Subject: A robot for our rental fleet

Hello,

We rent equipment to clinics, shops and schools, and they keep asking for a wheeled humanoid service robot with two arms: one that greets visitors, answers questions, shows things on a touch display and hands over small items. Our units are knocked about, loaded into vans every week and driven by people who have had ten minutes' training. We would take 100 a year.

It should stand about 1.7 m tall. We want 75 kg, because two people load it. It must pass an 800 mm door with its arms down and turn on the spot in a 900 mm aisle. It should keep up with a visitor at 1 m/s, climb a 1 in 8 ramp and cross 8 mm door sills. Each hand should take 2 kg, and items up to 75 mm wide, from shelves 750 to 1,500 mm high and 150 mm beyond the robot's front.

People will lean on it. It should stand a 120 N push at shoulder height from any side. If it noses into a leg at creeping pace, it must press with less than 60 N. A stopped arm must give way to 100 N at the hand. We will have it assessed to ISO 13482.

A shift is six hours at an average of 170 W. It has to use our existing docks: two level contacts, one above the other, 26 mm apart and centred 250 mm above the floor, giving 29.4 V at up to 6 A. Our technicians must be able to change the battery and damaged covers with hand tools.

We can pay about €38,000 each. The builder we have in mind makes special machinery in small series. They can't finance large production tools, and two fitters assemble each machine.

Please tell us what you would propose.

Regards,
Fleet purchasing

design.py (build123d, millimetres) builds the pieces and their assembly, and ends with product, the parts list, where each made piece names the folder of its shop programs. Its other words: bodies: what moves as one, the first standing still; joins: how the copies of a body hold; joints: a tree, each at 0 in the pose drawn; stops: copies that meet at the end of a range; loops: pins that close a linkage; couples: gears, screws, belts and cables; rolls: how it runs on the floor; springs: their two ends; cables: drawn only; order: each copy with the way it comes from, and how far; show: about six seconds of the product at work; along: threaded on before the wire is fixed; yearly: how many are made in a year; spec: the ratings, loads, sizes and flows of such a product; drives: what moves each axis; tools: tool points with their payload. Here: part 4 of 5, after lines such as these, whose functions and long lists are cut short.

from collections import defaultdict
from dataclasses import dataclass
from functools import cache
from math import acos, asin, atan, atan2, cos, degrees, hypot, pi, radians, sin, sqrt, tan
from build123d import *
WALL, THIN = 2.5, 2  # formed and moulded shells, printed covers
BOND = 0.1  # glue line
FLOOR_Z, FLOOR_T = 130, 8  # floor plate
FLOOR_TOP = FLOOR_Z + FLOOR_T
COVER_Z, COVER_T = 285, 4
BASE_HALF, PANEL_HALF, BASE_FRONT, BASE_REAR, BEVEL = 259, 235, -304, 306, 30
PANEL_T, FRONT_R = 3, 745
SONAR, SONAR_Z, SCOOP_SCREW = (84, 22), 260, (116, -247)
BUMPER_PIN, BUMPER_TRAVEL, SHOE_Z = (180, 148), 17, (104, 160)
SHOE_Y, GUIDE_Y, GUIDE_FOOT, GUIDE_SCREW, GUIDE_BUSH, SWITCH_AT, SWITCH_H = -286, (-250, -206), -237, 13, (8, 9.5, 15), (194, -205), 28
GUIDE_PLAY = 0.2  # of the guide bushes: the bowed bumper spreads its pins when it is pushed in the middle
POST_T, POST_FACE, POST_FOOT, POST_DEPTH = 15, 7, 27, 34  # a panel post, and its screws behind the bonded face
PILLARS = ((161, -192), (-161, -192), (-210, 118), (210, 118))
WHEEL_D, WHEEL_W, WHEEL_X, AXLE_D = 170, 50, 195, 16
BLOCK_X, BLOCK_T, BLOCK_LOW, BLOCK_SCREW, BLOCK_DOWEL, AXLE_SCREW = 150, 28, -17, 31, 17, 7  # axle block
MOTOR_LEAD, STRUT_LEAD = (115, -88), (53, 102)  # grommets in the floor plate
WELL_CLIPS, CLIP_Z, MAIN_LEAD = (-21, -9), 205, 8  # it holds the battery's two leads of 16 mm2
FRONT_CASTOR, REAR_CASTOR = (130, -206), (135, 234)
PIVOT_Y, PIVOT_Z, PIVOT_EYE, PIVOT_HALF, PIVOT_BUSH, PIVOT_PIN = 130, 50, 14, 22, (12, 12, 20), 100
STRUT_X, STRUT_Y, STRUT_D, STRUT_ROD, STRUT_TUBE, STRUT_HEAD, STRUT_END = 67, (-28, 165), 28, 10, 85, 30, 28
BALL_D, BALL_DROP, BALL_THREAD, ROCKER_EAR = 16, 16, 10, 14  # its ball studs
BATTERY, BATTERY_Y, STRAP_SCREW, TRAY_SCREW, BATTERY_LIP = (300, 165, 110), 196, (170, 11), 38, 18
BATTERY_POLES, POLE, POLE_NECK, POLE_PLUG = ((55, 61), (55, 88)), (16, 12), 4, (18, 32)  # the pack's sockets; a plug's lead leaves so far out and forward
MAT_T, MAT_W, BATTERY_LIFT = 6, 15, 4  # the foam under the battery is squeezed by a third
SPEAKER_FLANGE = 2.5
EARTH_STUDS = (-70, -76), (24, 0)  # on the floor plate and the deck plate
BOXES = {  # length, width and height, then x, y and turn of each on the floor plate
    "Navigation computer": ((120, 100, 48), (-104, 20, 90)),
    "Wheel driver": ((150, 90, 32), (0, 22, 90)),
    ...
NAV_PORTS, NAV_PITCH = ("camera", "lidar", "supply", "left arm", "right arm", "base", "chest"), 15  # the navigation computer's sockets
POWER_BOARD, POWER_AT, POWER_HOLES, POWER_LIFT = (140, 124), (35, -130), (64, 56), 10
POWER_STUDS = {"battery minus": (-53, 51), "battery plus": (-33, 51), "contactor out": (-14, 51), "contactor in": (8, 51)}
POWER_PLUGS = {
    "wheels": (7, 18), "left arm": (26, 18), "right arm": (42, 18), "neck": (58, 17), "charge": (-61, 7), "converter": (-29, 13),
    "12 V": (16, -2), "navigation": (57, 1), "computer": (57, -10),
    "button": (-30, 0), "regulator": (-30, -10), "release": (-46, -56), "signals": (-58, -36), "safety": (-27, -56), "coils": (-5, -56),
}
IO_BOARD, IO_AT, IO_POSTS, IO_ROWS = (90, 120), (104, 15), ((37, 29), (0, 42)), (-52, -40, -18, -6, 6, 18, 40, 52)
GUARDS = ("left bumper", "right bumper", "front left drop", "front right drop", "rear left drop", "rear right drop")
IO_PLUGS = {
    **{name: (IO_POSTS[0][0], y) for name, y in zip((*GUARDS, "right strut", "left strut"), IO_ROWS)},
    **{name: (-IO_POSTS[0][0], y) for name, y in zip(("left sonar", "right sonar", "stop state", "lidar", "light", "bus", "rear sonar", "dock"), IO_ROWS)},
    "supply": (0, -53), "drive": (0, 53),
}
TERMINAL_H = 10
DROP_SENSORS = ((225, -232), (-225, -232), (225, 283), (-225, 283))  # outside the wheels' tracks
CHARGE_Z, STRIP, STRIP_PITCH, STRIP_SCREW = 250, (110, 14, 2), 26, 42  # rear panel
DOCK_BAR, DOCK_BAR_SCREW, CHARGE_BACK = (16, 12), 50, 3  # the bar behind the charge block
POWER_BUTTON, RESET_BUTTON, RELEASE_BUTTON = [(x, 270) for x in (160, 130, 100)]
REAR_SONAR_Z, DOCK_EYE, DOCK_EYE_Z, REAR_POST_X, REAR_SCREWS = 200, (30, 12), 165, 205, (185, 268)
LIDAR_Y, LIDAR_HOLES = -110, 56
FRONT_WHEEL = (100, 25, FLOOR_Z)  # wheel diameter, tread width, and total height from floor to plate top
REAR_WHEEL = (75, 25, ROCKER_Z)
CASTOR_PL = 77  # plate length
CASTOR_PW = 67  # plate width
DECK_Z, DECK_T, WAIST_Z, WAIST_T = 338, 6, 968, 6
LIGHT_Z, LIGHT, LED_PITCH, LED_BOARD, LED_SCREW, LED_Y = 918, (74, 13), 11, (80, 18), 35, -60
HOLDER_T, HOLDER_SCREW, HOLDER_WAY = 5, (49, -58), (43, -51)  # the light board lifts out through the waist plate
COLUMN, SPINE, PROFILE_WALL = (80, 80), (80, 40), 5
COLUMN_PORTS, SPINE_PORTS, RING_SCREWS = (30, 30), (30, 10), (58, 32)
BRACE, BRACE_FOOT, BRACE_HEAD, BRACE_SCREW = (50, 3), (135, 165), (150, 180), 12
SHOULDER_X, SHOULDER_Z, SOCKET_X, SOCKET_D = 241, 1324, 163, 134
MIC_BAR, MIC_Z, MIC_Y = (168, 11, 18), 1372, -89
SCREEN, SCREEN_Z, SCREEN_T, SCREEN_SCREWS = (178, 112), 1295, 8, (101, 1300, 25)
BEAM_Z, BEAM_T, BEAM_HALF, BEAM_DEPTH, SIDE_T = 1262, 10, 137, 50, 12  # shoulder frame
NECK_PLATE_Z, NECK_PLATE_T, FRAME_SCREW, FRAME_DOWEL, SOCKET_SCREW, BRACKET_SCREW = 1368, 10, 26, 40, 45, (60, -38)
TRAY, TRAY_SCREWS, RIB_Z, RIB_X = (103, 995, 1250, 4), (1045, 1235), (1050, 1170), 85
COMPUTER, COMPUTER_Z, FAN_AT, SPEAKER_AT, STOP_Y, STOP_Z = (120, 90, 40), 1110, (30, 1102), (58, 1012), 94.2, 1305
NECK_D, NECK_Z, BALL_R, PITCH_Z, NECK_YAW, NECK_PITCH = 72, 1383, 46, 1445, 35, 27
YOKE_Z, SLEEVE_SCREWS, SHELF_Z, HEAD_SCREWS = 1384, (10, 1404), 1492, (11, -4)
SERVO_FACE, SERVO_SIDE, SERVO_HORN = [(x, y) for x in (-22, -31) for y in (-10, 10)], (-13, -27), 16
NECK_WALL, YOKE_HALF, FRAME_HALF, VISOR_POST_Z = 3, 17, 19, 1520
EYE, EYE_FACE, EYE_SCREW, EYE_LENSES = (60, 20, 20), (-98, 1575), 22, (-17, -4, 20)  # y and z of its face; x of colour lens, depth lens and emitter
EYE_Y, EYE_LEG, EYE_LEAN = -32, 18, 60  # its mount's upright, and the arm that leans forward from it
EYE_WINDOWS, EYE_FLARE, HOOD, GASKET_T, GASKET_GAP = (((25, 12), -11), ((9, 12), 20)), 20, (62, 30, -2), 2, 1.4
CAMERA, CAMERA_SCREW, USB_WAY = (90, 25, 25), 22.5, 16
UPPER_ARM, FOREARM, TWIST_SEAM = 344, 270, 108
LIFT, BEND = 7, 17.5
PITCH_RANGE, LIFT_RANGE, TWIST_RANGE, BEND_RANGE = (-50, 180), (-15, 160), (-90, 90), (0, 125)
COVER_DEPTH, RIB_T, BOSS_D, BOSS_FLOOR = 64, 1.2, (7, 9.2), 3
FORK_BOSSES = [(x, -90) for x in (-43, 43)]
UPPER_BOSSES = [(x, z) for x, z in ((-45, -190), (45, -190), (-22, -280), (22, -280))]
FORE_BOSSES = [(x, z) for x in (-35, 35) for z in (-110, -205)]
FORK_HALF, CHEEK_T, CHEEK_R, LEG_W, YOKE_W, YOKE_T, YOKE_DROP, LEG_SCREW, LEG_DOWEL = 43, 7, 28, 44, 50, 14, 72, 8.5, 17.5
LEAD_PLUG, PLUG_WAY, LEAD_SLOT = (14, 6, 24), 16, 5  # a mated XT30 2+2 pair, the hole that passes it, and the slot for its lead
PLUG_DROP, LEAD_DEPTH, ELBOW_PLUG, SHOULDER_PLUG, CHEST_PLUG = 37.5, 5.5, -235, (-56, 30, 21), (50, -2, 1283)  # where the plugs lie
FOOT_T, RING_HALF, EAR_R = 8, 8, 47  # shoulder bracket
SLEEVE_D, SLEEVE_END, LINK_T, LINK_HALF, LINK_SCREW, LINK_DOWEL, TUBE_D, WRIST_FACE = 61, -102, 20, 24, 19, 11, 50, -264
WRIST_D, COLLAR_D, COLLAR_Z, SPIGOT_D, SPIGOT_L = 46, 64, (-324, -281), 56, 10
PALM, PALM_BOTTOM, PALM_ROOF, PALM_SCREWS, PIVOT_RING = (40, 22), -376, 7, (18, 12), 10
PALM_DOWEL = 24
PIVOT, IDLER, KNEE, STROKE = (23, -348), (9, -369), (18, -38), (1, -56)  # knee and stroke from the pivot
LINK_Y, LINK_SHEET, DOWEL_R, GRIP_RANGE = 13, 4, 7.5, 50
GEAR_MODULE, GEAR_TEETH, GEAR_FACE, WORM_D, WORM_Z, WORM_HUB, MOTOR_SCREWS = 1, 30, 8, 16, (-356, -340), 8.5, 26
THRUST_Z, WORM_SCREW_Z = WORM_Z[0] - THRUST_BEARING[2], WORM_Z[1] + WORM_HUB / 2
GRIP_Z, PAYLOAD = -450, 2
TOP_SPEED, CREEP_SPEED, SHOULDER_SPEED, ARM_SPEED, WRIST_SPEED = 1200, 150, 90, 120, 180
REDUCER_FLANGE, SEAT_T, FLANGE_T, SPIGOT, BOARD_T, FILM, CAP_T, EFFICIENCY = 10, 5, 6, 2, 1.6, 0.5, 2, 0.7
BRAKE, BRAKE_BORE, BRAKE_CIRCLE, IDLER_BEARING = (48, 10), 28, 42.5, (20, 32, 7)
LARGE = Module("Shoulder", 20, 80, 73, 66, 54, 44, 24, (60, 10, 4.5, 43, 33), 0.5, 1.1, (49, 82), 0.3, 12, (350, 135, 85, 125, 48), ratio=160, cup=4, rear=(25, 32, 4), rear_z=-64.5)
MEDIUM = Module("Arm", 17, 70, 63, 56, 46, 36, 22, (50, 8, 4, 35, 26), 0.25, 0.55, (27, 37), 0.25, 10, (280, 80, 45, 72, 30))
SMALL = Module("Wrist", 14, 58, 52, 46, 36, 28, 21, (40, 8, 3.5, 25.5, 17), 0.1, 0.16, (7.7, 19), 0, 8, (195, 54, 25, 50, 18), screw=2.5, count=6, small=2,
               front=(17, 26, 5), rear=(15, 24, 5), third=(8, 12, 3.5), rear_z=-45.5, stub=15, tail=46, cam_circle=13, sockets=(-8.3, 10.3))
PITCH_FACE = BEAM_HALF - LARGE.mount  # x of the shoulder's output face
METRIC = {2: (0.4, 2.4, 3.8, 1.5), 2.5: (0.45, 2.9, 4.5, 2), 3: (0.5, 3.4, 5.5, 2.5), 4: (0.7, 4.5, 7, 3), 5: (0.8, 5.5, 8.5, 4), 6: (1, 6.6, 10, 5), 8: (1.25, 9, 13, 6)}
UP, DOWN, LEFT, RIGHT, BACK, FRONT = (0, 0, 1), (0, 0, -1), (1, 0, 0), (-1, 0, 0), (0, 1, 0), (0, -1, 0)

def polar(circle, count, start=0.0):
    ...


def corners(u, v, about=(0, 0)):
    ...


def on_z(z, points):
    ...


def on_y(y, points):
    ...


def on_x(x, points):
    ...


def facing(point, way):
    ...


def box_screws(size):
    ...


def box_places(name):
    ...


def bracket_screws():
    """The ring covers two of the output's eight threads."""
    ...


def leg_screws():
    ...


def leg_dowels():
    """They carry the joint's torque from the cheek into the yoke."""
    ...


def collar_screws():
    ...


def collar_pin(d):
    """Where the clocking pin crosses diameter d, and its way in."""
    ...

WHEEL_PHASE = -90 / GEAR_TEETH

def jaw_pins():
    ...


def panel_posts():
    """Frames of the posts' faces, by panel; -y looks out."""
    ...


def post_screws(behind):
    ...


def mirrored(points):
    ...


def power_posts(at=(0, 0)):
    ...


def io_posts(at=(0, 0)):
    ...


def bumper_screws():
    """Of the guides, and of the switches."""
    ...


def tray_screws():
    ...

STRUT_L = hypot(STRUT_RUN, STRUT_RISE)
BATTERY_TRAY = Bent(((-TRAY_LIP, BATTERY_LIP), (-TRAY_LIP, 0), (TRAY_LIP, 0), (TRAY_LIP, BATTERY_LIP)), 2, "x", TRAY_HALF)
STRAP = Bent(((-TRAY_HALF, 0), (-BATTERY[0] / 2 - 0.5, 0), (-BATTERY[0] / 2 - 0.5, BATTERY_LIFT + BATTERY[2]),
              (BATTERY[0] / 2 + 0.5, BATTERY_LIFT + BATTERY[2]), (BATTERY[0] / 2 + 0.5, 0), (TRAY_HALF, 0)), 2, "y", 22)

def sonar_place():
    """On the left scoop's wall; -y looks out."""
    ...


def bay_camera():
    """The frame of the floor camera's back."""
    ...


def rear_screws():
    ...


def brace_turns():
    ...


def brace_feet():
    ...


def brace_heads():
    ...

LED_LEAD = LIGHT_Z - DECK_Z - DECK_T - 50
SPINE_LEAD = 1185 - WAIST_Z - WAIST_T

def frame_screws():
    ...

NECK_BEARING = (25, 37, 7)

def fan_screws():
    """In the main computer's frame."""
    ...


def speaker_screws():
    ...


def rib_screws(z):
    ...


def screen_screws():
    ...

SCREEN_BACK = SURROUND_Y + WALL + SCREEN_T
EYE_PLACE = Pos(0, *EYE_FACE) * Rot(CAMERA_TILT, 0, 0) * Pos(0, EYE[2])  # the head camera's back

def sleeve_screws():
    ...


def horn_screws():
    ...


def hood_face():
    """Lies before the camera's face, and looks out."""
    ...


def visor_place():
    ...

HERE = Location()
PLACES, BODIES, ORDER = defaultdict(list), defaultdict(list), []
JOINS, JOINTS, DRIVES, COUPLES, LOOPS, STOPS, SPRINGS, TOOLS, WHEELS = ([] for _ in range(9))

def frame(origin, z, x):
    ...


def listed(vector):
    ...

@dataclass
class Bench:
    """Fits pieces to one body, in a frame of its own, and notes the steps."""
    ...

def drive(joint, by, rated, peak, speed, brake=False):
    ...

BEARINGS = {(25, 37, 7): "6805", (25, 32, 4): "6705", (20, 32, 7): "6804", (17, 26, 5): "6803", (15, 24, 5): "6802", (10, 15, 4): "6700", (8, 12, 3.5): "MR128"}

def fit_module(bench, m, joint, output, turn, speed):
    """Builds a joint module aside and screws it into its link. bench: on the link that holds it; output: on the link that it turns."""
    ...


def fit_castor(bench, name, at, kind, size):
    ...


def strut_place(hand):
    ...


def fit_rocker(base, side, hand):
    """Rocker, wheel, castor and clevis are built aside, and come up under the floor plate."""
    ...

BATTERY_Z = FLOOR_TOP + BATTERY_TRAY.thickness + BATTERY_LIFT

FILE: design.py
def fit_battery(base):
    tray = base.put("Battery tray", Pos(0, BATTERY_Y, FLOOR_TOP), UP, 130)
    bed = base.at(Pos(0, BATTERY_Y, FLOOR_TOP + BATTERY_TRAY.thickness))
    bed.screws(6, 10, on_z(0, tray_screws()), UP)
    bed.put("Battery mat", HERE, UP, 130, glue=tray)
    pack = bed.put("Battery", Pos(0, 0, BATTERY_LIFT), UP, 130)
    bed.put("Battery strap", HERE, UP, 130)
    bed.screws(6, 12, on_z(STRAP.thickness, corners(*STRAP_SCREW)), UP)
    for y, z in BATTERY_POLES:
        bed.put("Battery plug", Pos(BATTERY[0] / 2, y, BATTERY_LIFT + z), LEFT, 14, snap=pack)


def fit_electrics(base, plate):
    floor = base.at(Pos(0, 0, FLOOR_TOP))
    for name, at in (("Floor grommet", MOTOR_LEAD), ("Strut grommet", STRUT_LEAD)):
        for p in mirrored([at]):
            floor.put(name, facing((*p, 0), DOWN), UP, 12, snap=plate)
    floor.screws(4, 8, on_z(0, EARTH_STUDS[:1]), UP)
    for name, (size, *_) in BOXES.items():
        for place in box_places(name):
            floor.put(name, place, UP, 130)
            floor.at(place).screws(4, 8, on_z(2, box_screws(size)), UP)
    for name, at, posts in (("Power board", POWER_AT, power_posts(POWER_AT)), ("IO board", IO_AT, io_posts(IO_AT))):
        floor.several("Standoff M3", on_z(0, posts), UP, 10)
        floor.put(name, Pos(*at, POWER_LIFT), UP, 130)
        floor.screws(3, 6, on_z(POWER_LIFT + BOARD_T, posts), UP)
    floor.several("Drop sensor", on_z(0, DROP_SENSORS), UP, 12)


def fit_post(bench, name, **joins):
    post = bench.put(name, frame((-POST_T / 2, 0, 0), LEFT, BACK), *((BACK, 30) if joins else ()), **joins)
    bench.inserts(4, [(0, POST_FACE, COVER_Z)], UP, post)
    bench.inserts(4, [(0, POST_FOOT, FLOOR_TOP)], DOWN, post)
    return post


def panel_group(base, name, key):
    """A panel with its two bonded posts."""
    group = base.aside()
    panel = group.put(name)
    for spot in panel_posts()[key]:
        fit_post(group.at(spot), "Panel post", glue=panel)
    return group, panel


def fit_front(base):
    group, panel = panel_group(base, "Front panel", "front")
    nose = group.aside()
    holder = nose.put("Nose")
    camera = nose.at(bay_camera())
    camera.put("Depth camera", HERE, DOWN, 60)
    camera.screws(3, 8, on_y(3, mirrored([(CAMERA_SCREW, 0)])), BACK)
    group.fit(nose, "nose", UP, 60)
    JOINS.append([holder, panel, "glue"])
    for side, hand in HANDS:
        bay = group.aside()
        scoop = bay.put(f"{side.title()} scoop")
        x, y, z = sonar_place().position
        sonar = bay.at(Pos(hand * x, y, z) * Rot(0, 0, hand * sonar_place().orientation.Z))
        sonar.put("Ultrasonic sensor", HERE, BACK, 20, glue=scoop)
        bay.inserts(4, [(hand * SCOOP_SCREW[0], SCOOP_SCREW[1], COVER_Z)], UP, scoop)
        group.fit(bay, f"{side} scoop", UP, 60)
        JOINS.append([scoop, panel, "glue"])
    base.fit(group, "front panel", FRONT, 80)
    return panel


def fit_bumper(base):
    bumper, pins = base.at(body="bumper"), mirrored([BUMPER_PIN])
    group = bumper.aside()
    bar = group.put("Bumper")
    for side, hand in HANDS:
        shoe = group.put(f"{side.title()} bumper shoe", HERE, BACK, 40, glue=bar)
        group.inserts(6, [(hand * BUMPER_PIN[0], SHOE_Y, BUMPER_PIN[1])], BACK, shoe)
    guide_screws, switch_screws = bumper_screws()
    for side, hand in HANDS:
        unit, x, z = base.aside(), hand * BUMPER_PIN[0], BUMPER_PIN[1]
        guide = unit.put("Bumper guide", Pos(x, GUIDE_FOOT, FLOOR_TOP))
        unit.several("Guide bush", [(x, GUIDE_Y[0] + 1, z)], FRONT, 12, glue=guide)
        collar, = unit.several("Guide bush", [(x, GUIDE_Y[1] - 1, z)], BACK, 12, glue=guide)
        base.fit(unit, f"{side} bumper guide", UP, 220)
    base.screws(4, 12, on_z(FLOOR_TOP + 6, guide_screws), UP)
    panel = fit_front(base)
    for spring, (x, z) in zip(base.several("Bumper spring", on_y(GUIDE_Y[0], pins), FRONT, 50), pins):
        SPRINGS.append({"copy": spring, "from": [base.body, [x, GUIDE_Y[0], z]], "to": [bumper.body, [x, SHOE_Y, z]]})
    base.fit(group, "bumper", FRONT, 40)
    bolts = bumper.several("Shoulder screw", on_y(GUIDE_Y[1], pins), BACK, 93, (0, 80, 200))
    base.step([base.add("Bumper switch", Pos(*p, FLOOR_TOP) * Rot(0, 0, 90)) for p in mirrored([SWITCH_AT])], UP, 220)
    base.screws(4, 8, on_z(FLOOR_TOP + 2, switch_screws), UP)
    base.joint("bumper", "bumper", (0, SHOE_Y, BUMPER_PIN[1]), BACK, (0, BUMPER_TRAVEL), "slide")
    STOPS.extend([{"joint": "bumper", "at": 0, "between": [bolts[-1], collar]}, {"joint": "bumper", "at": BUMPER_TRAVEL, "between": [shoe, panel]}])


def fit_rear(base):
    group = base.aside()
    panel = group.put("Rear panel", frame((0, BASE_REAR, 0), FRONT, LEFT))
    for name, z in (("Ultrasonic sensor", REAR_SONAR_Z), ("Dock receiver", DOCK_EYE_Z)):
        group.put(name, Pos(0, BASE_REAR, z) * Rot(0, 0, 180), FRONT, 20, glue=panel)
    dock = group.at(frame((0, BASE_REAR - PANEL_T - BOND, CHARGE_Z), BACK, RIGHT))
    charge, bar_screws = dock.put("Charge block", HERE, DOWN, 20, glue=panel), mirrored([(DOCK_BAR_SCREW, 0)])
    dock.inserts(3, on_z(-CHARGE_BACK, bar_screws), DOWN, charge)
    dock.step([dock.add("Charge strip", Pos(0, side * STRIP_PITCH / 2, PANEL_T + 1)) for side in (1, -1)], UP, 10)
    dock.screws(3, 16, on_z(PANEL_T + STRIP[2] + 2, corners(STRIP_SCREW, STRIP_PITCH / 2)), UP, "Countersunk")
    dock.several("Nut M3", on_z(-CHARGE_BACK, corners(STRIP_SCREW, STRIP_PITCH / 2)), DOWN, 10)
    group.several("Power button", on_y(BASE_REAR, [POWER_BUTTON]), BACK, 35)
    group.several("Push button", on_y(BASE_REAR, [RESET_BUTTON, RELEASE_BUTTON]), BACK, 35)
    group.several("Power button nut", on_y(BASE_REAR - PANEL_T, [POWER_BUTTON, RESET_BUTTON, RELEASE_BUTTON]), FRONT, 35)
    dock.put("Dock bar", Pos(0, 0, -CHARGE_BACK - DOCK_BAR[0]), DOWN, 20)
    dock.screws(3, 20, on_z(-CHARGE_BACK - DOCK_BAR[0], bar_screws), DOWN)
    base.fit(group, "rear panel", BACK, 80)
    base.screws(3, 8, on_y(BASE_REAR, rear_screws()), BACK, "Countersunk")


def fit_base(base):
    fit_electrics(base, base.put("Floor plate", Pos(0, 0, FLOOR_Z)))
    fit_bumper(base)
    for side, hand in HANDS:
        fit_rocker(base, side, hand)
    fit_battery(base)
    base.several("Pillar", on_z(FLOOR_TOP, PILLARS), UP, 220)
    base.screws(8, 25, on_z(FLOOR_Z, PILLARS), DOWN, "Countersunk")
    for side, hand in HANDS:
        fit_castor(base, f"{side} front castor", (hand * FRONT_CASTOR[0], FRONT_CASTOR[1]), "Front castor", FRONT_WHEEL)
    for k, spot in enumerate(panel_posts()["rear"], 1):
        unit = base.at(spot).aside()
        unit.inserts(3, [(0, 0, z) for z in REAR_SCREWS], FRONT, fit_post(unit, "Rear post"))
        base.fit(unit, f"rear post {k}", UP, 200)
    for side, hand in HANDS:
        base.fit(panel_group(base, f"{side.title()} side panel", side)[0], f"{side} panel", (hand, 0, 0), 60)
    base.screws(4, 16, on_z(FLOOR_Z, post_screws(POST_FOOT)), DOWN)
    top, lid = COVER_Z + COVER_T, base.aside()
    lid.put("Top cover", Pos(0, 0, COVER_Z))
    lid.put("Lidar", Pos(0, LIDAR_Y, top), UP, 10)
    lid.at(Pos(0, LIDAR_Y)).screws(3, 8, on_z(COVER_Z, polar(LIDAR_HOLES, 3, 90)), DOWN)
    base.fit(lid, "top cover", UP, 20)
    base.screws(4, 10, on_z(top, post_screws(POST_FACE) + mirrored([SCOOP_SCREW])), UP, "Countersunk")
    fit_rear(base)
    base.several("Deck post", on_z(COVER_Z, PILLARS), UP, 10)
    base.put("Cable duct", Pos(0, 0, top), UP, 10)


# ---- pedestal and torso frame
def fit_pedestal(base):
    top, deck = DECK_Z + DECK_T, base.aside()
    deck.put("Deck plate", Pos(0, 0, DECK_Z))
    deck.screws(4, 6, on_z(top, EARTH_STUDS[1:]), UP)
    column = deck.put("Column", Pos(0, 0, top), UP, 10)
    deck.put("Column grommet", facing((0, -COLUMN[1] / 2, top + LED_LEAD), BACK), FRONT, 10, snap=column)
    deck.screws(8, 25, on_z(DECK_Z, corners(*COLUMN_PORTS)), DOWN)
    for turn in brace_turns():
        brace = deck.at(Pos(0, 0, top) * turn)
        brace.put("Brace", HERE, LEFT, 240)
        brace.screws(5, 8, on_z(BRACE[1], brace_feet()), UP)
        brace.screws(5, 8, on_x(COLUMN[0] / 2 + BRACE[1], brace_heads()), LEFT)
    base.fit(deck, "deck", UP, 20)
    base.screws(8, 80, on_z(top, PILLARS), UP)

    cone, centring = base.aside(), base.aside()
    skirt, collar = cone.put("Skirt"), centring.put("Cone ring")
    centring.inserts(4, on_z(WAIST_Z, corners(*RING_SCREWS)), UP, collar)
    cone.fit(centring, "cone ring", DOWN, 640)
    JOINS.append([collar, skirt, "glue"])
    cone.put("Dark panel", HERE, FRONT, 220, glue=skirt)
    cone.put("Light bar", HERE, FRONT, 20, glue=skirt)
    base.fit(cone, "skirt", UP, 640)

    waist = base.aside()
    waist.put("Waist plate", Pos(0, 0, WAIST_Z))
    waist.put("Spine", Pos(0, 0, WAIST_Z + WAIST_T), UP, 10)
    waist.screws(6, 20, on_z(WAIST_Z, corners(*SPINE_PORTS)), DOWN, "Countersunk")
    base.fit(waist, "spine", UP, 20)
    base.screws(8, 25, on_z(WAIST_Z + WAIST_T, corners(*COLUMN_PORTS)), UP)
    base.screws(4, 12, on_z(WAIST_Z + WAIST_T, corners(*RING_SCREWS)), UP)

    lamp, tabs = base.aside(), mirrored([(LED_SCREW, LIGHT_Z)])
    holder = lamp.put("Light holder")
    lamp.inserts(3, on_y(LED_Y, tabs), FRONT, holder)
    lamp.put("Light board", frame((0, LED_Y, LIGHT_Z), FRONT, LEFT), FRONT, 25)
    lamp.screws(3, 6, on_y(LED_Y - BOARD_T, tabs), FRONT)
    base.fit(lamp, "light board", UP, 75)
    base.screws(4, 10, on_z(WAIST_Z + WAIST_T + HOLDER_T, mirrored([HOLDER_SCREW])), UP)


def shoulder_face(hand):
    return frame((hand * BEAM_HALF, 0, SHOULDER_Z), (hand, 0, 0), (0, hand, 0))


TRAY_BACK = SPINE[1] / 2 + TRAY[3]


def fit_chest(base):
    base.put("Shoulder beam", Pos(0, 0, BEAM_Z), UP, 20)
    base.screws(6, 25, on_z(BEAM_Z + BEAM_T, corners(*SPINE_PORTS)), UP)
    for side, hand in HANDS:
        unit, x = base.aside(), hand * (BEAM_HALF - SIDE_T / 2)
        plate = unit.put("Shoulder plate", shoulder_face(hand))
        unit.several("Dowel 5x12", [(x, y, BEAM_Z + BEAM_T + 6) for y in (-FRAME_DOWEL, FRAME_DOWEL)], DOWN, 8, press=plate)
        unit.several("Dowel 5x12", [(x, 0, NECK_PLATE_Z - 6)], UP, 8, press=plate)
        base.fit(unit, f"{side} shoulder plate", UP, 20)
    base.screws(5, 20, on_z(BEAM_Z, frame_screws()), DOWN)

    tray = base.aside()
    tray.put("Tray", frame((0, TRAY_BACK, 0), FRONT, LEFT))
    behind = tray.at(frame((0, TRAY_BACK, 0), BACK, RIGHT))
    computer = behind.at(Pos(0, COMPUTER_Z) * Rot(0, 0, 180))
    computer.put("Main computer", HERE, UP, 10)
    computer.screws(4, 6, on_z(2, box_screws(COMPUTER)), UP)
    for p in mirrored([FAN_AT]):
        behind.put("Fan", Pos(*p, COMPUTER[2]), UP, 20)
    computer.screws(4, 20, on_z(COMPUTER[2] + 15, fan_screws()), UP)
    behind.step([behind.add("Loudspeaker", Pos(*p)) for p in mirrored([SPEAKER_AT])], UP, 45)
    behind.screws(3, 6, on_z(SPEAKER_FLANGE, speaker_screws()), UP)
    base.fit(tray, "tray", BACK, 70)
    base.screws(5, 10, [(0, TRAY_BACK, z) for z in TRAY_SCREWS], BACK)


def fit_shells(base):
    screen = base.aside()
    surround = screen.put("Screen surround")
    screen.inserts(3, on_y(SCREEN_BACK, screen_screws()), BACK, surround)
    screen.put("Microphone bar", Pos(0, MIC_Y, MIC_Z), FRONT, 25, glue=surround)
    screen.put("Screen", Pos(0, SCREEN_BACK, SCREEN_Z), BACK, 90)
    screen.put("Screen bracket", HERE, BACK, 90)
    screen.screws(3, 6, on_y(SCREEN_BACK + 2, screen_screws()), BACK)
    base.fit(screen, "screen", FRONT, 120)
    base.screws(4, 10, on_z(BEAM_Z - 2, mirrored([BRACKET_SCREW])), DOWN, then=(0, -150, -150))
    for name, side, way in (("Front", -1, FRONT), ("Back", 1, BACK)):
        half, inward = base.aside(), (0, -side, 0)
        shell = half.put(f"{name} shell")
        for level, z in zip(("lower", "upper"), RIB_Z):
            rib = half.put(f"{name} {level} rib", HERE, inward, 130, glue=shell)
            if side < 0:
                half.inserts(4, on_y(SPINE[1] / 2, rib_screws(z)), BACK, rib)
        if side > 0:
            half.put("Air duct", HERE, inward, 130, glue=shell)
            half.several("Stop button", [(0, STOP_Y, STOP_Z)], BACK, 50)
            half.several("Stop button nut", [(0, STOP_Y - WALL - 0.8, STOP_Z)], FRONT, 95)
        base.fit(half, f"{name.lower()} shell", way, 140)
    base.screws(4, 16, on_y(TRAY_BACK + 7, [p for z in RIB_Z for p in rib_screws(z)]), BACK)


# ---- neck and head
def fit_head(base):
    top, plate = NECK_PLATE_Z + NECK_PLATE_T, base.aside()
    neck = plate.at(body="neck")
    seat = plate.put("Neck plate", Pos(0, 0, NECK_PLATE_Z))
    yaw = plate.step([plate.add("Neck servo", Pos(0, 0, NECK_PLATE_Z)), neck.add("Neck servo horn", Pos(0, 0, NECK_PLATE_Z))], DOWN, 10)
    plate.screws(2.5, 12, on_z(top - 2.5, SERVO_FACE), UP)
    race, _ = plate.bearing(BEARINGS[NECK_BEARING], Pos(0, 0, top - NECK_BEARING[2]), UP, 12, ("neck", None), (base.body, seat))
    neck.put("Neck hub", HERE, UP, 12, press=race)
    neck.put("Neck yoke", HERE, UP, 10)
    neck.screws(2.5, 20, on_z(YOKE_Z + NECK_WALL, polar(SERVO_HORN, 4, 45)), UP)
    base.fit(plate, "neck", UP, 50)
    base.screws(5, 20, on_z(top, frame_screws()), UP)

    neck, head, axle = base.at(body="neck"), base.at(body="head"), frame((17, 0, PITCH_Z), LEFT, UP)
    pitch = neck.step([neck.add("Neck servo", axle), head.add("Neck servo horn", axle)], UP, 40)
    for side in (1, -1):
        neck.screws(2.5, 6, [(0, YOKE_HALF * side, PITCH_Z + s) for s in SERVO_SIDE], (0, side, 0))
    neck.put("Neck sleeve", HERE, UP, 80)
    neck.screws(3, 8, on_y(YOKE_HALF + 5, sleeve_screws()), BACK)
    head.put("Head frame", HERE, UP, 35)
    for side in (1, -1):
        head.screws(2.5, 6, on_x((FRAME_HALF + NECK_WALL) * side, horn_screws()), (side, 0, 0))
    skull = head.aside()
    rib = skull.put("Head rib")
    shells = [skull.put(f"{side.title()} head shell", HERE, (hand, 0, 0), 100, glue=rib) for side, hand in HANDS]
    head.fit(skull, "head shell", UP, 90)
    eye = head.aside()
    eye.put("Camera mount")
    eye.at(EYE_PLACE).put("Head camera", HERE, FRONT, 10)
    eye.at(EYE_PLACE).screws(3, 6, on_y(2, mirrored([(EYE_SCREW, 0)])), BACK)
    head.fit(eye, "head camera", FRONT, 120)
    head.several("Cap screw M3x8", on_z(SHELF_Z + 5, mirrored([HEAD_SCREWS])), UP, 140, (0, -130, 0))
    JOINS.append([*shells, "glue"])
    face = head.aside()
    visor = face.put("Visor", visor_place())
    face.inserts(4, [(0, EYE_Y, VISOR_POST_Z)], BACK, face.put("Visor post", HERE, BACK, 110, glue=visor))
    hood = face.put("Camera hood", HERE, BACK, 110, glue=visor)
    face.put("Camera gasket", hood_face().offset(-GASKET_T).location, BACK, 110, glue=hood)
    head.fit(face, "visor", FRONT, 110)
    head.several("Cap screw M4x8", [(0, EYE_Y + 2, VISOR_POST_Z)], BACK, 160)
    base.joint("neck yaw", "neck", (0, 0, PITCH_Z), UP, (-NECK_YAW, NECK_YAW))
    neck.joint("neck pitch", "head", (0, 0, PITCH_Z), LEFT, (-NECK_PITCH, NECK_PITCH))
    drive("neck yaw", yaw, 2, 4, 90)
    drive("neck pitch", pitch, 2, 4, 90)

# ---- arms
def fit_gripper(hand, side):
    grip, shaft = hand.aside(), f"{side} worm"
    worm, low = grip.at(body=shaft), COLLAR_Z[0]
    collar = grip.put("Gripper collar")
    motor = grip.step([grip.add("Grip motor"), worm.add("Grip motor shaft")], UP, 80)
    grip.screws(3, 10, on_z(low, polar(MOTOR_SCREWS, 3, 90)), DOWN, "Countersunk")
    thread = worm.put("Worm", Pos(0, 0, PIVOT[1]), DOWN, 25)
    fork = grip.aside()
    palm = fork.put("Palm")
    fork.several("Dowel 3x10", on_z(low - 5.5, mirrored([(PALM_DOWEL, 0)])), UP, 12, press=palm)
    grip.fit(fork, f"{side} palm", DOWN, 45)
    grip.screws(3, 10, on_z(low + 5, corners(*PALM_SCREWS)), UP)
    seat = grip.aside()
    thrust = seat.put("Thrust block")
    seat.step([seat.add("Thrust bearing"), seat.at(body=shaft).add("Thrust bearing washer")], UP, 10)
    grip.fit(seat, f"{side} thrust block", DOWN, 25)
    sheets, reach = (-LINK_Y, LINK_Y + LINK_SHEET), LINK_Y + LINK_SHEET
    for finger, way in (("", 1), (" follower", -1)):
        name, turn = f"{side} grip{finger}", Rot(0, 0, 90 - 90 * way)
        crank = grip.at(turn, name).aside()
        jaw, guide = crank.at(body=f"{name} jaw"), crank.at(body=f"{name} guide")
        wheel = Bench(grip.place, name, crank.steps).put("Worm wheel", frame((way * PIVOT[0], 0, PIVOT[1]), FRONT, LEFT) * Rot(0, 0, WHEEL_PHASE))
        dowels = crank.several("Dowel 3x34", on_y(reach, [(PIVOT[0] + s, PIVOT[1]) for s in (-DOWEL_R, DOWEL_R)]), FRONT, 35, press=wheel)
        paddle = jaw.put("Jaw", HERE, DOWN, 20)
        jaw.put("Jaw pad", frame((0, 0, 0), LEFT, BACK), RIGHT, 10, glue=paddle)
        for bench, link, root, pin, held in ((crank, "Crank", PIVOT, jaw_pins()[0], dowels), (guide, "Guide link", IDLER, jaw_pins()[1], [])):
            plates = [bench.put(link, frame((root[0], y, root[1]), FRONT, LEFT), (FRONT if y < 0 else BACK) if held else RIGHT, 45) for y in sheets]
            held = held + bench.several("Dowel 4x34", on_y(reach, [pin]), FRONT, 36)
            JOINS.extend([copy, plate, "press"] for copy in held for plate in plates)
        grip.at(turn).fit(crank, name, LEFT, 50)
        grip.at(turn).several("Dowel 5x44", on_y(PALM[1], [PIVOT]), FRONT, 46, press=palm)
        axle, = grip.at(turn).several("Dowel 5x44", on_y(PALM[1], [IDLER]), FRONT, 46, press=palm)
        JOINS.append([axle, thrust, "press"])
        grip.at(turn).joint(name, name, on_y(0, [PIVOT])[0], FRONT, (0, GRIP_RANGE))
        grip.at(turn).joint(guide.body, guide.body, on_y(0, [IDLER])[0], FRONT)
        crank.joint(jaw.body, jaw.body, on_y(0, jaw_pins())[0], FRONT)
        LOOPS.append({"between": [jaw.body, guide.body], "at": crank.point(on_y(0, jaw_pins())[1]), "axis": crank.way(FRONT)})
        COUPLES.append({"follows": shaft, "drive": name, "ratio": GEAR_TEETH, "between": [thread, wheel]} if way > 0 else
                       {"follows": name, "drive": shaft, "ratio": 1 / GEAR_TEETH, "between": [wheel, thread]})
    worm.several("Set screw M3x4", [(0, 6.5, WORM_SCREW_Z)], BACK, 22)  # last, with the worm slid down onto its thrust bearing
    grip.joint(shaft, shaft, (0, 0, PIVOT[1]), UP)
    hand.fit(grip, f"{side} gripper", DOWN, 20)
    for point, way in collar_screws():
        hand.screws(3, 10, [point], way, "Countersunk")
    hand.several("Dowel 2x8", [collar_pin(COLLAR_D - 17)[0]], -Vector(collar_pin(COLLAR_D)[1]), 12, press=collar)
    drive(f"{side} grip", motor, 4.5, 5, 60)  # both fingers together, through the worm's 44 %: 40 N on each jaw
    TOOLS.append({"on": palm, "at": hand.point((0, 0, GRIP_Z)), "payload_kg": PAYLOAD})


def fit_covers(bench, title, names, points):
    """Two halves, drawn together round the link."""
    front = bench.aside()
    half = front.put(names[0])
    front.inserts(3, on_y(0, points), BACK, half)
    bench.fit(front, title, FRONT, 80)
    bench.put(names[1], HERE, BACK, 80)
    bench.screws(3, 8, on_y(BOSS_FLOOR, points), BACK)


def fit_cheeks(link, m, axis, other, title):
    """The two sides of a fork; the drive cheek lies toward axis. other: the body of the barrel between them."""
    driven, idle = link.at(frame(Vector(axis) * FORK_HALF, axis, UP)), link.at(frame(-Vector(axis) * FORK_HALF, -Vector(axis), UP))
    cheek = driven.put(f"{m.name} drive cheek", HERE, UP, 15)
    driven.screws(m.screw, 12, on_z(CHEEK_T, m.outputs), UP)
    group = idle.aside()
    eye = group.put("Idler cheek")
    group.bearing(BEARINGS[IDLER_BEARING], HERE, DOWN, 12, (other, None), (link.body, eye))  # tight in the cheek, and slides onto the rear cap by hand
    idle.fit(group, f"{title} idler", UP, 15)
    return (driven, cheek), (idle, eye)


def screw_legs(sides):
    for side, cheek in sides:
        side.several("Dowel 5x16", on_z(CHEEK_T - 16, leg_dowels()), UP, 18, press=cheek)
        side.screws(5, 16, on_z(CHEEK_T, leg_screws()), UP, "Countersunk")
    sides[0][0].put("Lead plug", frame((-PLUG_DROP, 0, LEAD_DEPTH), LEFT, BACK), UP, 10)


def arm_frames(hand):
    """Shoulder bracket, upper arm and forearm."""
    centre = Pos(hand * SHOULDER_X, 0, SHOULDER_Z)
    upper = centre * Rot(0, -hand * LIFT, 0)
    return centre * Rot(0, 0, 90 - 90 * hand), upper, upper * Pos(0, 0, -UPPER_ARM) * Rot(-BEND, 0, 0)


def shoulder_plug(hand):
    """Lies aslant behind the shoulder bracket: from the lead's corner, at an angle to y, so far along."""
    corner, angle, along = SHOULDER_PLUG
    return frame((hand * corner, 0, 0), (hand * sin(radians(angle)), cos(radians(angle)), 0), UP) * Pos(0, 0, along)


def fit_arm(base, side, hand):
    at_shoulder, at_upper, at_fore = arm_frames(hand)
    shoulder, fork, out = base.at(at_shoulder, f"{side} shoulder"), base.at(at_upper, f"{side} fork"), (hand, 0, 0)
    face = (PITCH_FACE - SHOULDER_X, 0, 0)

    joint = f"{side} shoulder pitch"
    base.joint(joint, shoulder.body, (hand * SHOULDER_X, 0, SHOULDER_Z), RIGHT, PITCH_RANGE)
    fit_module(shoulder.at(frame(face, LEFT, UP), base.body), LARGE, joint, shoulder.at(frame(face, LEFT, (0, *polar(2, 1, 180 / LARGE.count)[0]))), -hand, SHOULDER_SPEED)
    socket = base.at(shoulder_face(hand))
    socket.put("Shoulder socket", HERE, UP, 45)
    socket.screws(3, 12, on_z(6, [(-SOCKET_SCREW, 0), (SOCKET_SCREW, 0)]), UP)
    base.put("Lead plug", frame((hand * CHEST_PLUG[0], *CHEST_PLUG[1:]), LEFT, BACK), FRONT, 60)
    shoulder.put("Shoulder bracket", HERE, LEFT, 10)
    shoulder.screws(LARGE.screw, 12, on_x(face[0] + FOOT_T, bracket_screws()), LEFT)

    joint, front = f"{side} shoulder lift", (0, -FORK_HALF, 0)
    level = base.at(Pos(hand * SHOULDER_X, 0, SHOULDER_Z), shoulder.body)
    level.joint(joint, fork.body, (0, 0, 0), (0, -hand, 0), [a - LIFT for a in LIFT_RANGE])
    fit_module(level.at(frame(front, FRONT, out)), LARGE, joint, fork.at(frame(front, FRONT, UP)), hand, SHOULDER_SPEED)
    level.put("Lead plug", shoulder_plug(hand), BACK, 50)
    for turn in (0, 180):
        half = shoulder.at(Rot(turn, 0, 0))
        half.put("Shoulder cover", HERE, FRONT, 70)
        half.screws(3, 10, on_y(-RING_HALF - 4, [(0, EAR_R), (0, -EAR_R)]), FRONT)
    legs = fit_cheeks(fork, LARGE, FRONT, shoulder.body, joint)

    upper, joint = base.at(at_upper, f"{side} upper arm").aside(), f"{side} arm twist"
    fork.joint(joint, upper.body, (0, 0, -YOKE_DROP), DOWN, TWIST_RANGE)
    twist, yoke = upper.at(frame((0, 0, -YOKE_DROP), UP, out)), upper.at(Pos(0, 0, -YOKE_DROP), fork.body)
    link = upper.put("Upper link")
    twist.several("Dowel 5x12", on_z(SLEEVE_END - 7, [(0, -LINK_DOWEL), (0, LINK_DOWEL)]), UP, 10, press=link)
    twist.put("Twist sleeve", HERE, UP, 10)
    twist.screws(5, 16, on_z(SLEEVE_END + 7, [(0, -LINK_SCREW), (0, LINK_SCREW)]), UP)
    fit_module(twist, MEDIUM, joint, yoke, 1, ARM_SPEED)
    yoke.put("Yoke", HERE, UP, 10)
    yoke.screws(MEDIUM.screw, 12, on_z(YOKE_T / 2, MEDIUM.outputs), UP)

    fore, joint = Bench(at_fore, f"{side} forearm", upper.steps), f"{side} elbow"
    upper.joint(joint, fore.body, (0, 0, -UPPER_ARM), RIGHT, [a - BEND for a in BEND_RANGE])
    fit_module(upper.at(frame((hand * FORK_HALF, 0, -UPPER_ARM), out, DOWN)), MEDIUM, joint, fore.at(frame((hand * FORK_HALF, 0, 0), out, UP)), -hand, ARM_SPEED)
    fork.fit(upper, f"{side} upper arm", DOWN, 30)
    screw_legs(legs)
    upper, fore = base.at(at_upper, upper.body), base.at(at_fore, fore.body)
    upper.put("Lead plug", frame((hand * (FORK_HALF + MEDIUM.cap_z + 3.2), 0, ELBOW_PLUG), UP, BACK), (-hand, 0, 0), 20)
    fit_covers(upper, f"{side} upper arm cover", ("Upper arm front cover", "Upper arm back cover"), UPPER_BOSSES)
    fit_covers(fork, f"{side} fork cover", (f"{side.title()} fork front cover", f"{side.title()} fork back cover"), FORK_BOSSES)
    legs = fit_cheeks(fore, MEDIUM, out, upper.body, joint)

    lower, joint = fore.aside(), f"{side} wrist"
    square, wrist = lower.at(Rot(0, 0, 90)), lower.at(frame((0, 0, WRIST_FACE), DOWN, LEFT), f"{side} hand")
    fore.joint(joint, wrist.body, (0, 0, WRIST_FACE), DOWN, TWIST_RANGE)
    tube = square.put("Forearm tube")
    square.several("Dowel 3x8", [(MEDIUM.bolts / 2, 0, -YOKE_DROP - 5)], UP, 10, press=tube)
    square.put("Yoke", Pos(0, 0, -YOKE_DROP), UP, 10)
    square.screws(MEDIUM.screw, 12, on_z(YOKE_T / 2 - YOKE_DROP, MEDIUM.outputs), UP)
    fit_module(square.at(frame((0, 0, WRIST_FACE), DOWN, LEFT)), SMALL, joint, wrist, 1, WRIST_SPEED)
    wrist.put("Wrist adapter", HERE, UP, 10)
    wrist.screws(SMALL.screw, 12, on_z(7, SMALL.outputs), UP)
    fore.fit(lower, f"{side} forearm", DOWN, 30)
    screw_legs(legs)
    fit_covers(fore, f"{side} forearm cover", ("Forearm front cover", "Forearm back cover"), FORE_BOSSES)
    fit_gripper(fore.at(body=wrist.body), side)


HANDS = (("left", 1), ("right", -1))
ROBOT = Bench(HERE, "base", ORDER)
fit_base(ROBOT)
fit_pedestal(ROBOT)
fit_chest(ROBOT)
fit_head(ROBOT)
for arm in HANDS:
    fit_arm(ROBOT, *arm)
fit_shells(ROBOT)


# ================================================================ cable ways
CABLES = []


def cable(d, *legs):
    """legs: a bench, then points in its frame, and so on. Corners are rounded to three diameters."""
    spots = []
    for leg in legs:
        if isinstance(leg, Bench):
            bench = leg
        else:
            spots.append((bench.body, Vector(bench.point(leg))))
    ways = [(b - a).normalized() for (_, a), (_, b) in zip(spots, spots[1:])]
    through = [(*spots[0], ways[0])]
    for (body, p), before, after in zip(spots[1:], ways, ways[1:]):
        reach = (3 * d + 0.1) * tan(radians(before.get_angle(after)) / 2)
        through += [(body, p - before * reach, before), (body, p + after * reach, after)] if reach > 0.01 else [(body, p, after)]
    CABLES.append({"d": d, "finish": "black rubber", "through": [[body, listed(p), listed(way)] for body, p, way in [*through, (*spots[-1], ways[-1])]]})


def plug(name):
    """Where a lead meets the power board; the heavy leads end in booted lugs on top of their terminals."""
    x, y = (POWER_STUDS | POWER_PLUGS)[name]
    return POWER_AT[0] + x, POWER_AT[1] + y, FLOOR_TOP + POWER_LIFT + BOARD_T + TERMINAL_H * (name in POWER_STUDS)


def io_plug(name):
    return IO_AT[0] + IO_PLUGS[name][0], IO_AT[1] + IO_PLUGS[name][1], FLOOR_TOP + POWER_LIFT + BOARD_T


def socket(box, along, copy=0):
    _, width, height = BOXES[box][0]
    return tuple((box_places(box)[copy] * Pos(along, 8 - width / 2, FLOOR_TOP + height - 4)).position)


def nav_port(name):
    return socket("Navigation computer", NAV_PITCH * (NAV_PORTS.index(name) - (len(NAV_PORTS) - 1) / 2))


def drop(level, end):
    """Across at a level of the loom, and down into a socket."""
    return (*end[:2], level), end


def rise(start, level):
    return drop(level, start)[::-1]


def wire_base(base):
    safety, driver = "Safety relay", "Wheel driver"
    for (y, z), clip, stud, level, turn in zip(BATTERY_POLES, WELL_CLIPS, ("battery plus", "battery minus"), (CLIP_Z, CLIP_Z + 14), (-50, -64)):
        start, x = (BATTERY[0] / 2 + POLE_PLUG[0], BATTERY_Y + y - POLE_PLUG[1], BATTERY_Z + z), WHEEL_X + clip
        cable(MAIN_LEAD, base, start, (start[0], 180, start[2]), (x, 80, CLIP_Z), (x, turn, CLIP_Z), (110, turn, level), *drop(level, plug(stud)))
    for d, level, start, end in (
            (6, 232, plug("contactor out"), socket("Contactor", 14)), (6, 212, socket("Contactor", -14), socket("Contactor", 14, 1)),
            (6, 226, socket("Contactor", -14, 1), plug("contactor in")), (6, 194, plug("wheels"), socket(driver, -62)),
            (3, 200, plug("coils"), socket("Contactor", -5)), (3, 205, plug("coils"), socket("Contactor", 5, 1)),
            (3, 200, socket("Contactor", 5), socket(safety, 30)), (3, 200, socket("Contactor", -5, 1), socket(safety, -40)),
            (4, 216, plug("safety"), socket(safety, 0)), (3, 222, socket(safety, -30), io_plug("stop state")), (3, 218, socket(safety, -10), socket(driver, -48)),
            (5, 196, plug("converter"), socket("Converter", -22)), (5, 186, plug("12 V"), socket("Converter", -8)),
            (5, 176, plug("regulator"), socket("Regulator", -18)), (4, 208, plug("neck"), socket("Regulator", -18, 1)),
            (4, 240, plug("navigation"), nav_port("supply")), (4, 180, plug("signals"), io_plug("supply")),
            (3, 200, nav_port("base"), io_plug("bus")), (4, 186, io_plug("drive"), socket(driver, 42))):
        cable(d, base, *rise(start, level), *drop(level, end))
    (x, y, board), high, low, past = plug("charge"), CHARGE_Z + STRIP_PITCH / 2, CHARGE_Z - STRIP_PITCH / 2, -BATTERY[0] / 2 - 22
    cable(3, base, (STRIP_SCREW, BASE_REAR - 12, high), (STRIP_SCREW, 90, high), (-30, 40, high), *drop(high, (x + 2.5, y, board)))
    cable(3, base, (-STRIP_SCREW, BASE_REAR - 12, low), (-STRIP_SCREW, BASE_REAR - 22, low), (past, BASE_REAR - 22, low), (past, 100, low), *drop(low, (x - 2.5, y, board)))
    for (x, z), end, level in ((POWER_BUTTON, plug("button"), 274), (RESET_BUTTON, socket(safety, -20), 226), (RELEASE_BUTTON, plug("release"), 270), (RELEASE_BUTTON, socket(driver, 60), 226)):
        cable(3, base, (x, BASE_REAR - 30, z), (x, 120, z), *drop(level, end))
    for face, z, x, name in ((SONAR, REAR_SONAR_Z, -166, "rear sonar"), (DOCK_EYE, DOCK_EYE_Z, -160, "dock")):
        cable(3, base, (-face[0] / 2 - 4, BASE_REAR - 10, z), (x, BASE_REAR - 10, z), (x, 102, z), (-120, 102, z + 30), (20, 102, z + 30), *drop(z + 30, io_plug(name)))
    cable(3, base, *rise((*EARTH_STUDS[0], FLOOR_TOP + 4), 246), (-7, 5, 246), (-7, 5, 375), *drop(375, (*EARTH_STUDS[1], DECK_Z + DECK_T + 4)))  # bonds the upper frame
    for side, hand in HANDS:
        (x, y), axle, level = MOTOR_LEAD, WHEEL_D / 2, 193 + 3 * hand
        cable(6, base.at(body=f"{side} rocker"), (hand * (BLOCK_X - BLOCK_T / 2 - 2), 0, axle), (hand * x, 0, axle), (hand * x, y / 2, axle - 10),
              base, (hand * x, y, axle - 10), (hand * x, y, level), *drop(level, socket(driver, hand * 12 - 12)))  # motor, encoder and brake, in a slack loop
        (x, y), head, level = STRUT_LEAD, base.at(strut_place(hand), f"{side} strut rod"), 211 - 3 * hand
        cable(3, head, *((hand * out, 0, STRUT_L - STRUT_END - 10) for out in (STRUT_D / 2, 33)),
              base, (hand * (STRUT_X - 33), y, FLOOR_Z - 11), (hand * x, y, FLOOR_Z - 11), (hand * x, y, level), *drop(level, io_plug(f"{side} strut")))
        x, y, board = plug(f"{side} arm")
        cable(3, base, *rise(nav_port(f"{side} arm"), 251 - 2 * hand), *drop(251 - 2 * hand, (x, y - 3.5, board)))  # the bus pair joins the arm's cable at its plug
        spot = sonar_place() * Pos(0, PANEL_T + 14)
        near, far = ((hand * p.X, p.Y, p.Z) for p in (spot.position, (spot * Pos(0, 22)).position))
        cable(3, base, near, far, *drop(SONAR_Z, io_plug(f"{side} sonar")))
        level = 238 + 4 * hand
        cable(3, base, *rise((hand * SWITCH_AT[0], SWITCH_AT[1], FLOOR_TOP + SWITCH_H), level), (hand * 185, -160, level), *drop(level, io_plug(f"{side} bumper")))
    for (x, y), name, level in zip(DROP_SENSORS, GUARDS[2:], (228, 230, 222, 244)):
        cable(3, base, *rise((x, y, FLOOR_TOP + 30), level), *([(x * 1.02, 90, level)] if y > 0 else [(x * 0.9, -150, level)]), *drop(level, io_plug(name)))
    cable(4, base.at(bay_camera()), (0, 0, 0), (0, 14, 0), base, *drop(268, nav_port("camera")))
    for d, x, end in ((4, -2, nav_port("lidar")), (3, 2, io_plug("lidar"))):
        cable(d, base, *rise((x, LIDAR_Y, COVER_Z + COVER_T), 256), *drop(256, end))


def wire_torso(base):
    top, row = COMPUTER_Z + COMPUTER[1] / 2 - 4, TRAY_BACK + 14
    port, shell = SPINE_LEAD + WAIST_Z + WAIST_T, TRAY_BACK + COMPUTER[2] + 6
    for d, x, start, level in ((4, 2.5, plug("computer"), 262), (3, -2.5, nav_port("chest"), 268)):
        cable(d, base, *rise(start, level), (x, 8, level), (x, 8, port), (x, row, port), (x, row, top))
    cable(4, base, *rise(socket("Safety relay", 15), 228), (0, -120, 228), (0, -60, 254), (0, 1, 254), (0, 1, STOP_Z), (0, STOP_Y - 47, STOP_Z))
    lamp = LED_LEAD + DECK_Z + DECK_T
    cable(3, base, *rise(io_plug("light"), 244), (0, -8, 244), (0, -8, lamp), (0, LED_Y + 10, lamp), (0, LED_Y + 10, LIGHT_Z), (0, LED_Y, LIGHT_Z))
    for hand in (1, -1):
        cable(3, base, (hand * 68, row, SPEAKER_AT[1] + 15), (hand * 68, row, top + 20), (hand * 51, row, top + 20), (hand * 51, row, top))
        cable(3, base, (hand * 45, shell, FAN_AT[1] + 30), (hand * 45, shell, top - 4), (hand * 45, shell - 10, top - 4))
    cable(4, base, (0, SCREEN_BACK, SCREEN_SCREWS[1]), (0, -55, SCREEN_SCREWS[1]), (-34, -20, 1290), (-34, shell, 1290), (-24, row, 1200), (-24, row, top))
    cable(3, base, (0, MIC_Y + MIC_BAR[2], MIC_Z), (0, -52, MIC_Z), (-46, -30, 1305), (-46, shell, 1305), (-32, row, 1200), (-32, row, top))

    neck, head = base.at(body="neck"), base.at(body="head")
    servo = NECK_PLATE_Z - 17
    cable(3, base, *rise(socket("Regulator", 18, 1), 249), (7, 5, 249), (7, 5, 1314), (-48, 7, 1314), (-48, 7, servo), (-35, 7, servo))
    cable(3, base, (-35, 0, servo), (-56, 0, servo), (-56, shell, 1320), (-16, row, 1210), (-16, row, top))
    cable(3, neck, (6, 0, PITCH_Z - 35), (6, 0, 1398), (26, 0, 1398), base, (25, 2, NECK_PLATE_Z + NECK_PLATE_T), (25, 2, 1322), (-48, -7, 1322), (-48, -7, servo), (-35, -7, servo))
    cable(4, head.at(EYE_PLACE), (0, 0, 0), (0, 35, 0), head, (34, 10, 1560), (34, 10, 1480), neck, (31, 0, PITCH_Z), (29, -1, 1420),
          base, (29, -1, NECK_PLATE_Z + NECK_PLATE_T), (29, -1, 1340), (34, shell, 1325), (26, row, 1210), (26, row, top))


def wire_arm(base, side, hand):
    """Supply and bus: two cores of 1 mm2 and a pair, loose in a sleeve, which twist in the cable tubes. 

    Each module gets a lead at each end on the bench, before its cap goes on: the supply cores run through, with a branch to its board.
    The leads meet in plugs between the modules; the grip motor's smaller plug lies in the wrist adapter."""
    at_shoulder, at_upper, at_fore = arm_frames(hand)
    out, shift, m = (hand, 0, 0), 1.9, LARGE
    level, fork = base.at(Pos(hand * SHOULDER_X, 0, SHOULDER_Z), f"{side} shoulder"), base.at(at_upper, f"{side} fork")
    upper, fore = base.at(at_upper, f"{side} upper arm"), base.at(at_fore, f"{side} forearm")
    lid, rim, reach = m.cap_z + 3.2, 20, 16
    pitch, lift = base.at(at_shoulder * frame((PITCH_FACE - SHOULDER_X, 0, 0), LEFT, UP)), level.at(frame((0, -FORK_HALF, 0), FRONT, out))
    twist, elbow = upper.at(frame((0, 0, -YOKE_DROP), UP, out)), upper.at(frame((hand * FORK_HALF, 0, -UPPER_ARM), out, DOWN))
    wrist = fore.at(frame((0, 0, WRIST_FACE), DOWN, LEFT))
    leaves = (reach, 0, m.cap_z + 2.1), (-shift, 0, m.cap_z + 2.1), (-shift, 0, m.rear_z)
    groove, slot, half = 10 - YOKE_DROP, FORK_HALF + LEAD_DEPTH, LEAD_PLUG[2] / 2
    (x, y, z), (corner, angle, along), slant = CHEST_PLUG, SHOULDER_PLUG, level.at(shoulder_plug(hand))

    cable(4, base, *rise(plug(f"{side} arm"), 238 + 3 * hand), (hand * 7, y, 238 + 3 * hand), (hand * 7, y, z), (hand * (x - half), y, z))
    cable(4, base, (hand * (x + half), y, z), (hand * (PITCH_FACE + lid), 0, z), pitch, (-rim, 0, lid))
    cable(4, pitch, *leaves, level, (hand * (corner - 18), 0, 0), slant, (0, 0, -along), (0, 0, -half))
    cable(4, slant, (0, 0, half), (0, 0, (-FORK_HALF - lid) / cos(radians(angle)) - along), lift, (-rim, 0, lid))
    cable(4, lift, *leaves, fork, (0, 20 - FORK_HALF, shift), (0, -slot, shift), (0, -slot, half - PLUG_DROP))
    cable(4, fork, (0, -slot, -half - PLUG_DROP), (0, -slot, groove), (0, shift, groove), (0, shift, -YOKE_DROP - 20), twist, *leaves[::-1])
    cable(4, twist, (-rim, 0, lid), (FORK_HALF + lid, 0, lid), (FORK_HALF + lid, 0, YOKE_DROP + ELBOW_PLUG + half))
    cable(4, twist, (FORK_HALF + lid, 0, YOKE_DROP + ELBOW_PLUG - half), elbow, (-rim, 0, lid))
    cable(4, elbow, *leaves, fore, (hand * (FORK_HALF - 20), 0, shift), (hand * slot, 0, shift), (hand * slot, 0, half - PLUG_DROP))
    cable(4, fore, (hand * slot, 0, -half - PLUG_DROP), (hand * slot, 0, groove), (-hand * shift, 0, groove), (-hand * shift, 0, -YOKE_DROP - 30),
          wrist, (-4.8, 0, SMALL.cap_z - 30), (-4.8, 0, SMALL.board_z - BOARD_T))
    cable(3, wrist, (12, 0, SMALL.cap_z + 1.6), (-1.4, 0, SMALL.cap_z + 1.6), (-1.4, 0, SMALL.rear_z), fore.at(body=f"{side} hand"), (-1, 0, WRIST_FACE), (0, 0, COLLAR_Z[0] + 41))


wire_base(ROBOT)
wire_torso(ROBOT)
for arm in HANDS:
    wire_arm(ROBOT, *arm)


# ================================================================ the product
GREY, DARK, BLACK, NYLON, ANODISED = "#6f696b paint", "#2b2727 paint", "black paint", "grey plastic", "#353131 anodised"
ALUMINIUM, SHEET, PROFILE, STEEL = "aluminium 6061-T6", "aluminium 5052-H32", "aluminium 6063-T6", "mild steel S235"
CASTOR, LARGE_CASTOR = (f"swivel castor, top plate {CASTOR_PL} x {CASTOR_PW}, {d} x {tread} rubber, {load} kg" for (d, tread, _), load in ((REAR_WHEEL, 60), (FRONT_WHEEL, 70)))
STRUT = "rigid locking gas spring 10 x 28, stroke 20, 100 N, holds 3 kN both ways, with ball joints M10 and release solenoid 24 V 10 W"
THRUST_NAME = "miniature thrust ball bearing F6-12M, 6 x 12 x 4.5"
HUB_MOTOR = "hub servo motor with 170 x 50 tyre and encoder, 24 V 200 W, 7 N m, and spring-applied brake 8 N m"
SERVO = "bus servo with absolute encoder, 24 V, 4 N m"
ENCODER_RING = "encoder magnet ring N35SH, two poles across the diameter"
GRIP_MOTOR = "brushless gear motor 32 mm with driver and encoder, 18 to 36 V, 0.35 N m, 330 rpm, shaft 6 x 40 with a flat"


def motor_name(m):
    return f"frameless torque motor {m.motor[0]} x {m.motor[1]}, bore {m.motor[4]}, {m.torque} N m, 24 V"


def brake_name(m):
    return f"flat spring-applied brake {m.brake} N m, 24 V, bore {BRAKE_BORE}, {BRAKE[0]} x {BRAKE[1]}"


def reducer_name(m):
    return f"{'short-cup' if m.cup else 'flat'} hollow strain wave reducer, size {m.size}, {m.ratio} to 1, with crossed roller bearing, {m.limits[0]} N m mean, {m.limits[1]} N m peak"


def made(material, finish="aluminium"):
    return {"material": material, "finish": finish}


def bought(name, grams, finish, material=None, **more):
    return {"bought": name, "grams": grams, "finish": finish, **({"material": material} if material else {}), **more}


def thread(male, d, start, end, pitch=None):
    return {"male": male, "d": d, "pitch": pitch or METRIC[d][0], "from": listed(start), "to": listed(end)}


def tapped(d, depth, way, points):
    return [thread(False, d, p, Vector(p) + Vector(way) * depth) for p in points]


def standoff(d, length, stud):
    return bought(f"male-female hexagon standoff M{d} x {length} + {stud}, brass", round(0.06 * d * length, 1), "brass",
                  threads=[thread(True, d, (0, 0, 0), (0, 0, -stud)), *tapped(d, length - 0.8, DOWN, [(0, 0, length)])])


PIECES = {
    # base
    "Floor plate": made(STEEL, BLACK),
    "Castor plate": bought(CASTOR, 153, "zinc steel"),
    "Castor fork": bought(CASTOR, 194, "zinc steel"),
    "Castor wheel": bought(CASTOR, 92, "grey rubber", "rubber"),
    "Front castor plate": bought(LARGE_CASTOR, 153, "zinc steel"),
    "Front castor fork": bought(LARGE_CASTOR, 225, "zinc steel"),
    "Front castor wheel": bought(LARGE_CASTOR, 150, "grey rubber", "rubber"),
    "Rocker": made(STEEL, BLACK),
    "Pivot block": made(ALUMINIUM),
    "Pivot bush": bought("flanged composite bush 12 x 14 x 12, flange 20", 5, "steel"),
    "Clevis": made(ALUMINIUM),
    "Pivot pin": bought(f"ground stainless shaft {PIVOT_BUSH[0]} f7 x {PIVOT_PIN}", 88, "steel"),
    "Rocker buffer": bought("rubber buffer 20 x 10, stud M6 x 6", 9, "black rubber", "rubber", threads=[thread(True, 6, (0, 0, 0), (0, 0, 6))]),
    "Strut ball stud": bought(STRUT, 30, "zinc steel", threads=[thread(True, BALL_THREAD, (0, 0, 0), (0, 0, FLOOR_T - 0.5), 1.5)]),
    "Strut tube": bought(STRUT, 210, "black paint"),
    "Strut rod": bought(STRUT, 180, "steel"),
    "Axle block": made(ALUMINIUM),
    "Hub motor": bought(HUB_MOTOR, 1500, "steel"),
    "Hub motor wheel": bought(HUB_MOTOR, 1700, "black rubber", "rubber"),
    "Wheel brake": bought(HUB_MOTOR, 450, "blackened steel"),
    "Floor grommet": bought("rubber cable grommet 8 x 14 x 8", 1.6, "black rubber", "rubber", flexible=True),
    "Strut grommet": bought("rubber cable grommet 4 x 8.5 x 8", 0.7, "black rubber", "rubber", flexible=True),
    "Wheel well": made("PA12", NYLON),
    "Battery": bought("lithium-ion battery pack 25.9 V 45 Ah with BMS protection, 60 A fuse, thermistor and two 120 A sockets", 9300, "blue plastic"),
    "Battery mat": made("foam", "black rubber"),
    "Battery strap": made(SHEET),
    "Battery tray": made(SHEET),
    "Battery plug": bought("keyed, latching right-angle battery plug, 120 A, for 16 mm2", 35, "black plastic"),
    "Navigation computer": bought("fanless navigation computer with IMU, three CAN ports, two Ethernet and USB 3, 12 V 25 W", 750, ANODISED),
    "Wheel driver": bought("two-axis hub servo driver, CAN with watchdog, 20 to 56 V, 2 x 15 A, 30 A peak, with quick-stop, forward, reverse and speed enable inputs, two 24 V brake outputs and a release input", 430, ANODISED),
    "Contactor": bought("DC contactor 60 A with mirror contact, suppressed coil 24 V", 190, "black plastic"),
    "Safety relay": bought("two-channel safety relay with monitored reset, instant and 1 s delayed contacts, 24 V", 160, "yellow plastic"),
    "Converter": bought("DC-DC converter 18 to 36 V in, 12 V 15 A out", 260, "aluminium"),
    "Regulator": bought("buck-boost converter 18 to 36 V in, 24 V 2.5 A out, short-circuit proof", 110, "aluminium"),
    "Standoff M3": standoff(3, POWER_LIFT, 6),
    "Power board": made("FR4", "green"),
    "IO board": made("FR4", "green"),
    "Drop sensor": bought("photoelectric sensor M12 with background suppression, PNP, 10 to 30 V", 22, "nickel", threads=[thread(True, 12, (0, 0, 0), (0, 0, -FLOOR_T - 2), 1)]),
    "Front panel": made("ABS", GREY),
    "Panel post": made("ABS", NYLON),
    "Rear post": made("ABS", NYLON),
    "Nose": made("PA12", GREY),
    "Depth camera": bought("stereo depth camera 90 x 25 x 25, USB 3, 5 V 3 W", 72, "black plastic", threads=tapped(3, 6, FRONT, on_y(0, mirrored([(CAMERA_SCREW, 0)])))),
    "Left scoop": made("PA12", GREY),
    "Right scoop": made("PA12", GREY),
    "Ultrasonic sensor": bought("twin ultrasonic range sensor, 12 V", 30, GREY, "ABS"),
    "Bumper": made("ABS", GREY),
    "Left bumper shoe": made("PA12", NYLON),
    "Right bumper shoe": made("PA12", NYLON),
    "Bumper guide": made("PA12", NYLON),
    "Guide bush": bought(f"moulded flanged bush {GUIDE_BUSH[0] + GUIDE_PLAY} x 10 x 9.5, flange 15, self-lubricating polyamide", 0.4, NYLON, "PA6"),
    "Bumper spring": made("spring steel", "steel"),
    "Shoulder screw": bought("shoulder screw ISO 7379, 8 x 80, M6", 39, "blackened steel", threads=[thread(True, 6, (0, 0, -80), (0, 0, -91))]),
    "Bumper switch": bought("inductive proximity switch, PNP, 10 to 30 V, 4 mm", 20, "black plastic"),
    "Pillar": made(ALUMINIUM),
    "Rear panel": made("ABS", GREY),
    "Charge block": made("PA12", DARK),
    "Charge strip": made("copper", "nickel"),
    "Dock bar": made(ALUMINIUM),
    "Power button": bought("latching push switch 19 mm, 36 V 5 A", 20, "steel", threads=[thread(True, 19, (0, 0, 0), (0, 0, -16), 1)]),
    "Push button": bought("momentary push switch 19 mm, 24 V 3 A", 20, "steel", threads=[thread(True, 19, (0, 0, 0), (0, 0, -16), 1)]),
    "Dock receiver": bought("infrared receiver for the dock's beacon, 12 V", 12, "black plastic"),
    "Power button nut": bought("panel nut M19 x 1", 3, "nickel", threads=[thread(False, 19, (0, 0, 0), (0, 0, 3), 1)]),

    "Left side panel": made("ABS", GREY),
    "Right side panel": made("ABS", GREY),
    "Top cover": made(SHEET, GREY),
    "Lidar": bought("scanning lidar, 360 degrees, 25 m, with a potential-free output for its warning field, 12 V 3 W", 190, "black plastic", threads=tapped(3, 6, UP, on_z(0, polar(LIDAR_HOLES, 3, 90)))),
    "Deck post": made(ALUMINIUM, ANODISED),
    "Cable duct": made("acetal (POM)", "black plastic"),
    # pedestal
    "Deck plate": made(SHEET),
    "Column": made(PROFILE),
    "Column grommet": bought("rubber cable grommet 5 x 10 x 5", 0.6, "black rubber", "rubber", flexible=True),
    "Brace": made(STEEL, BLACK),
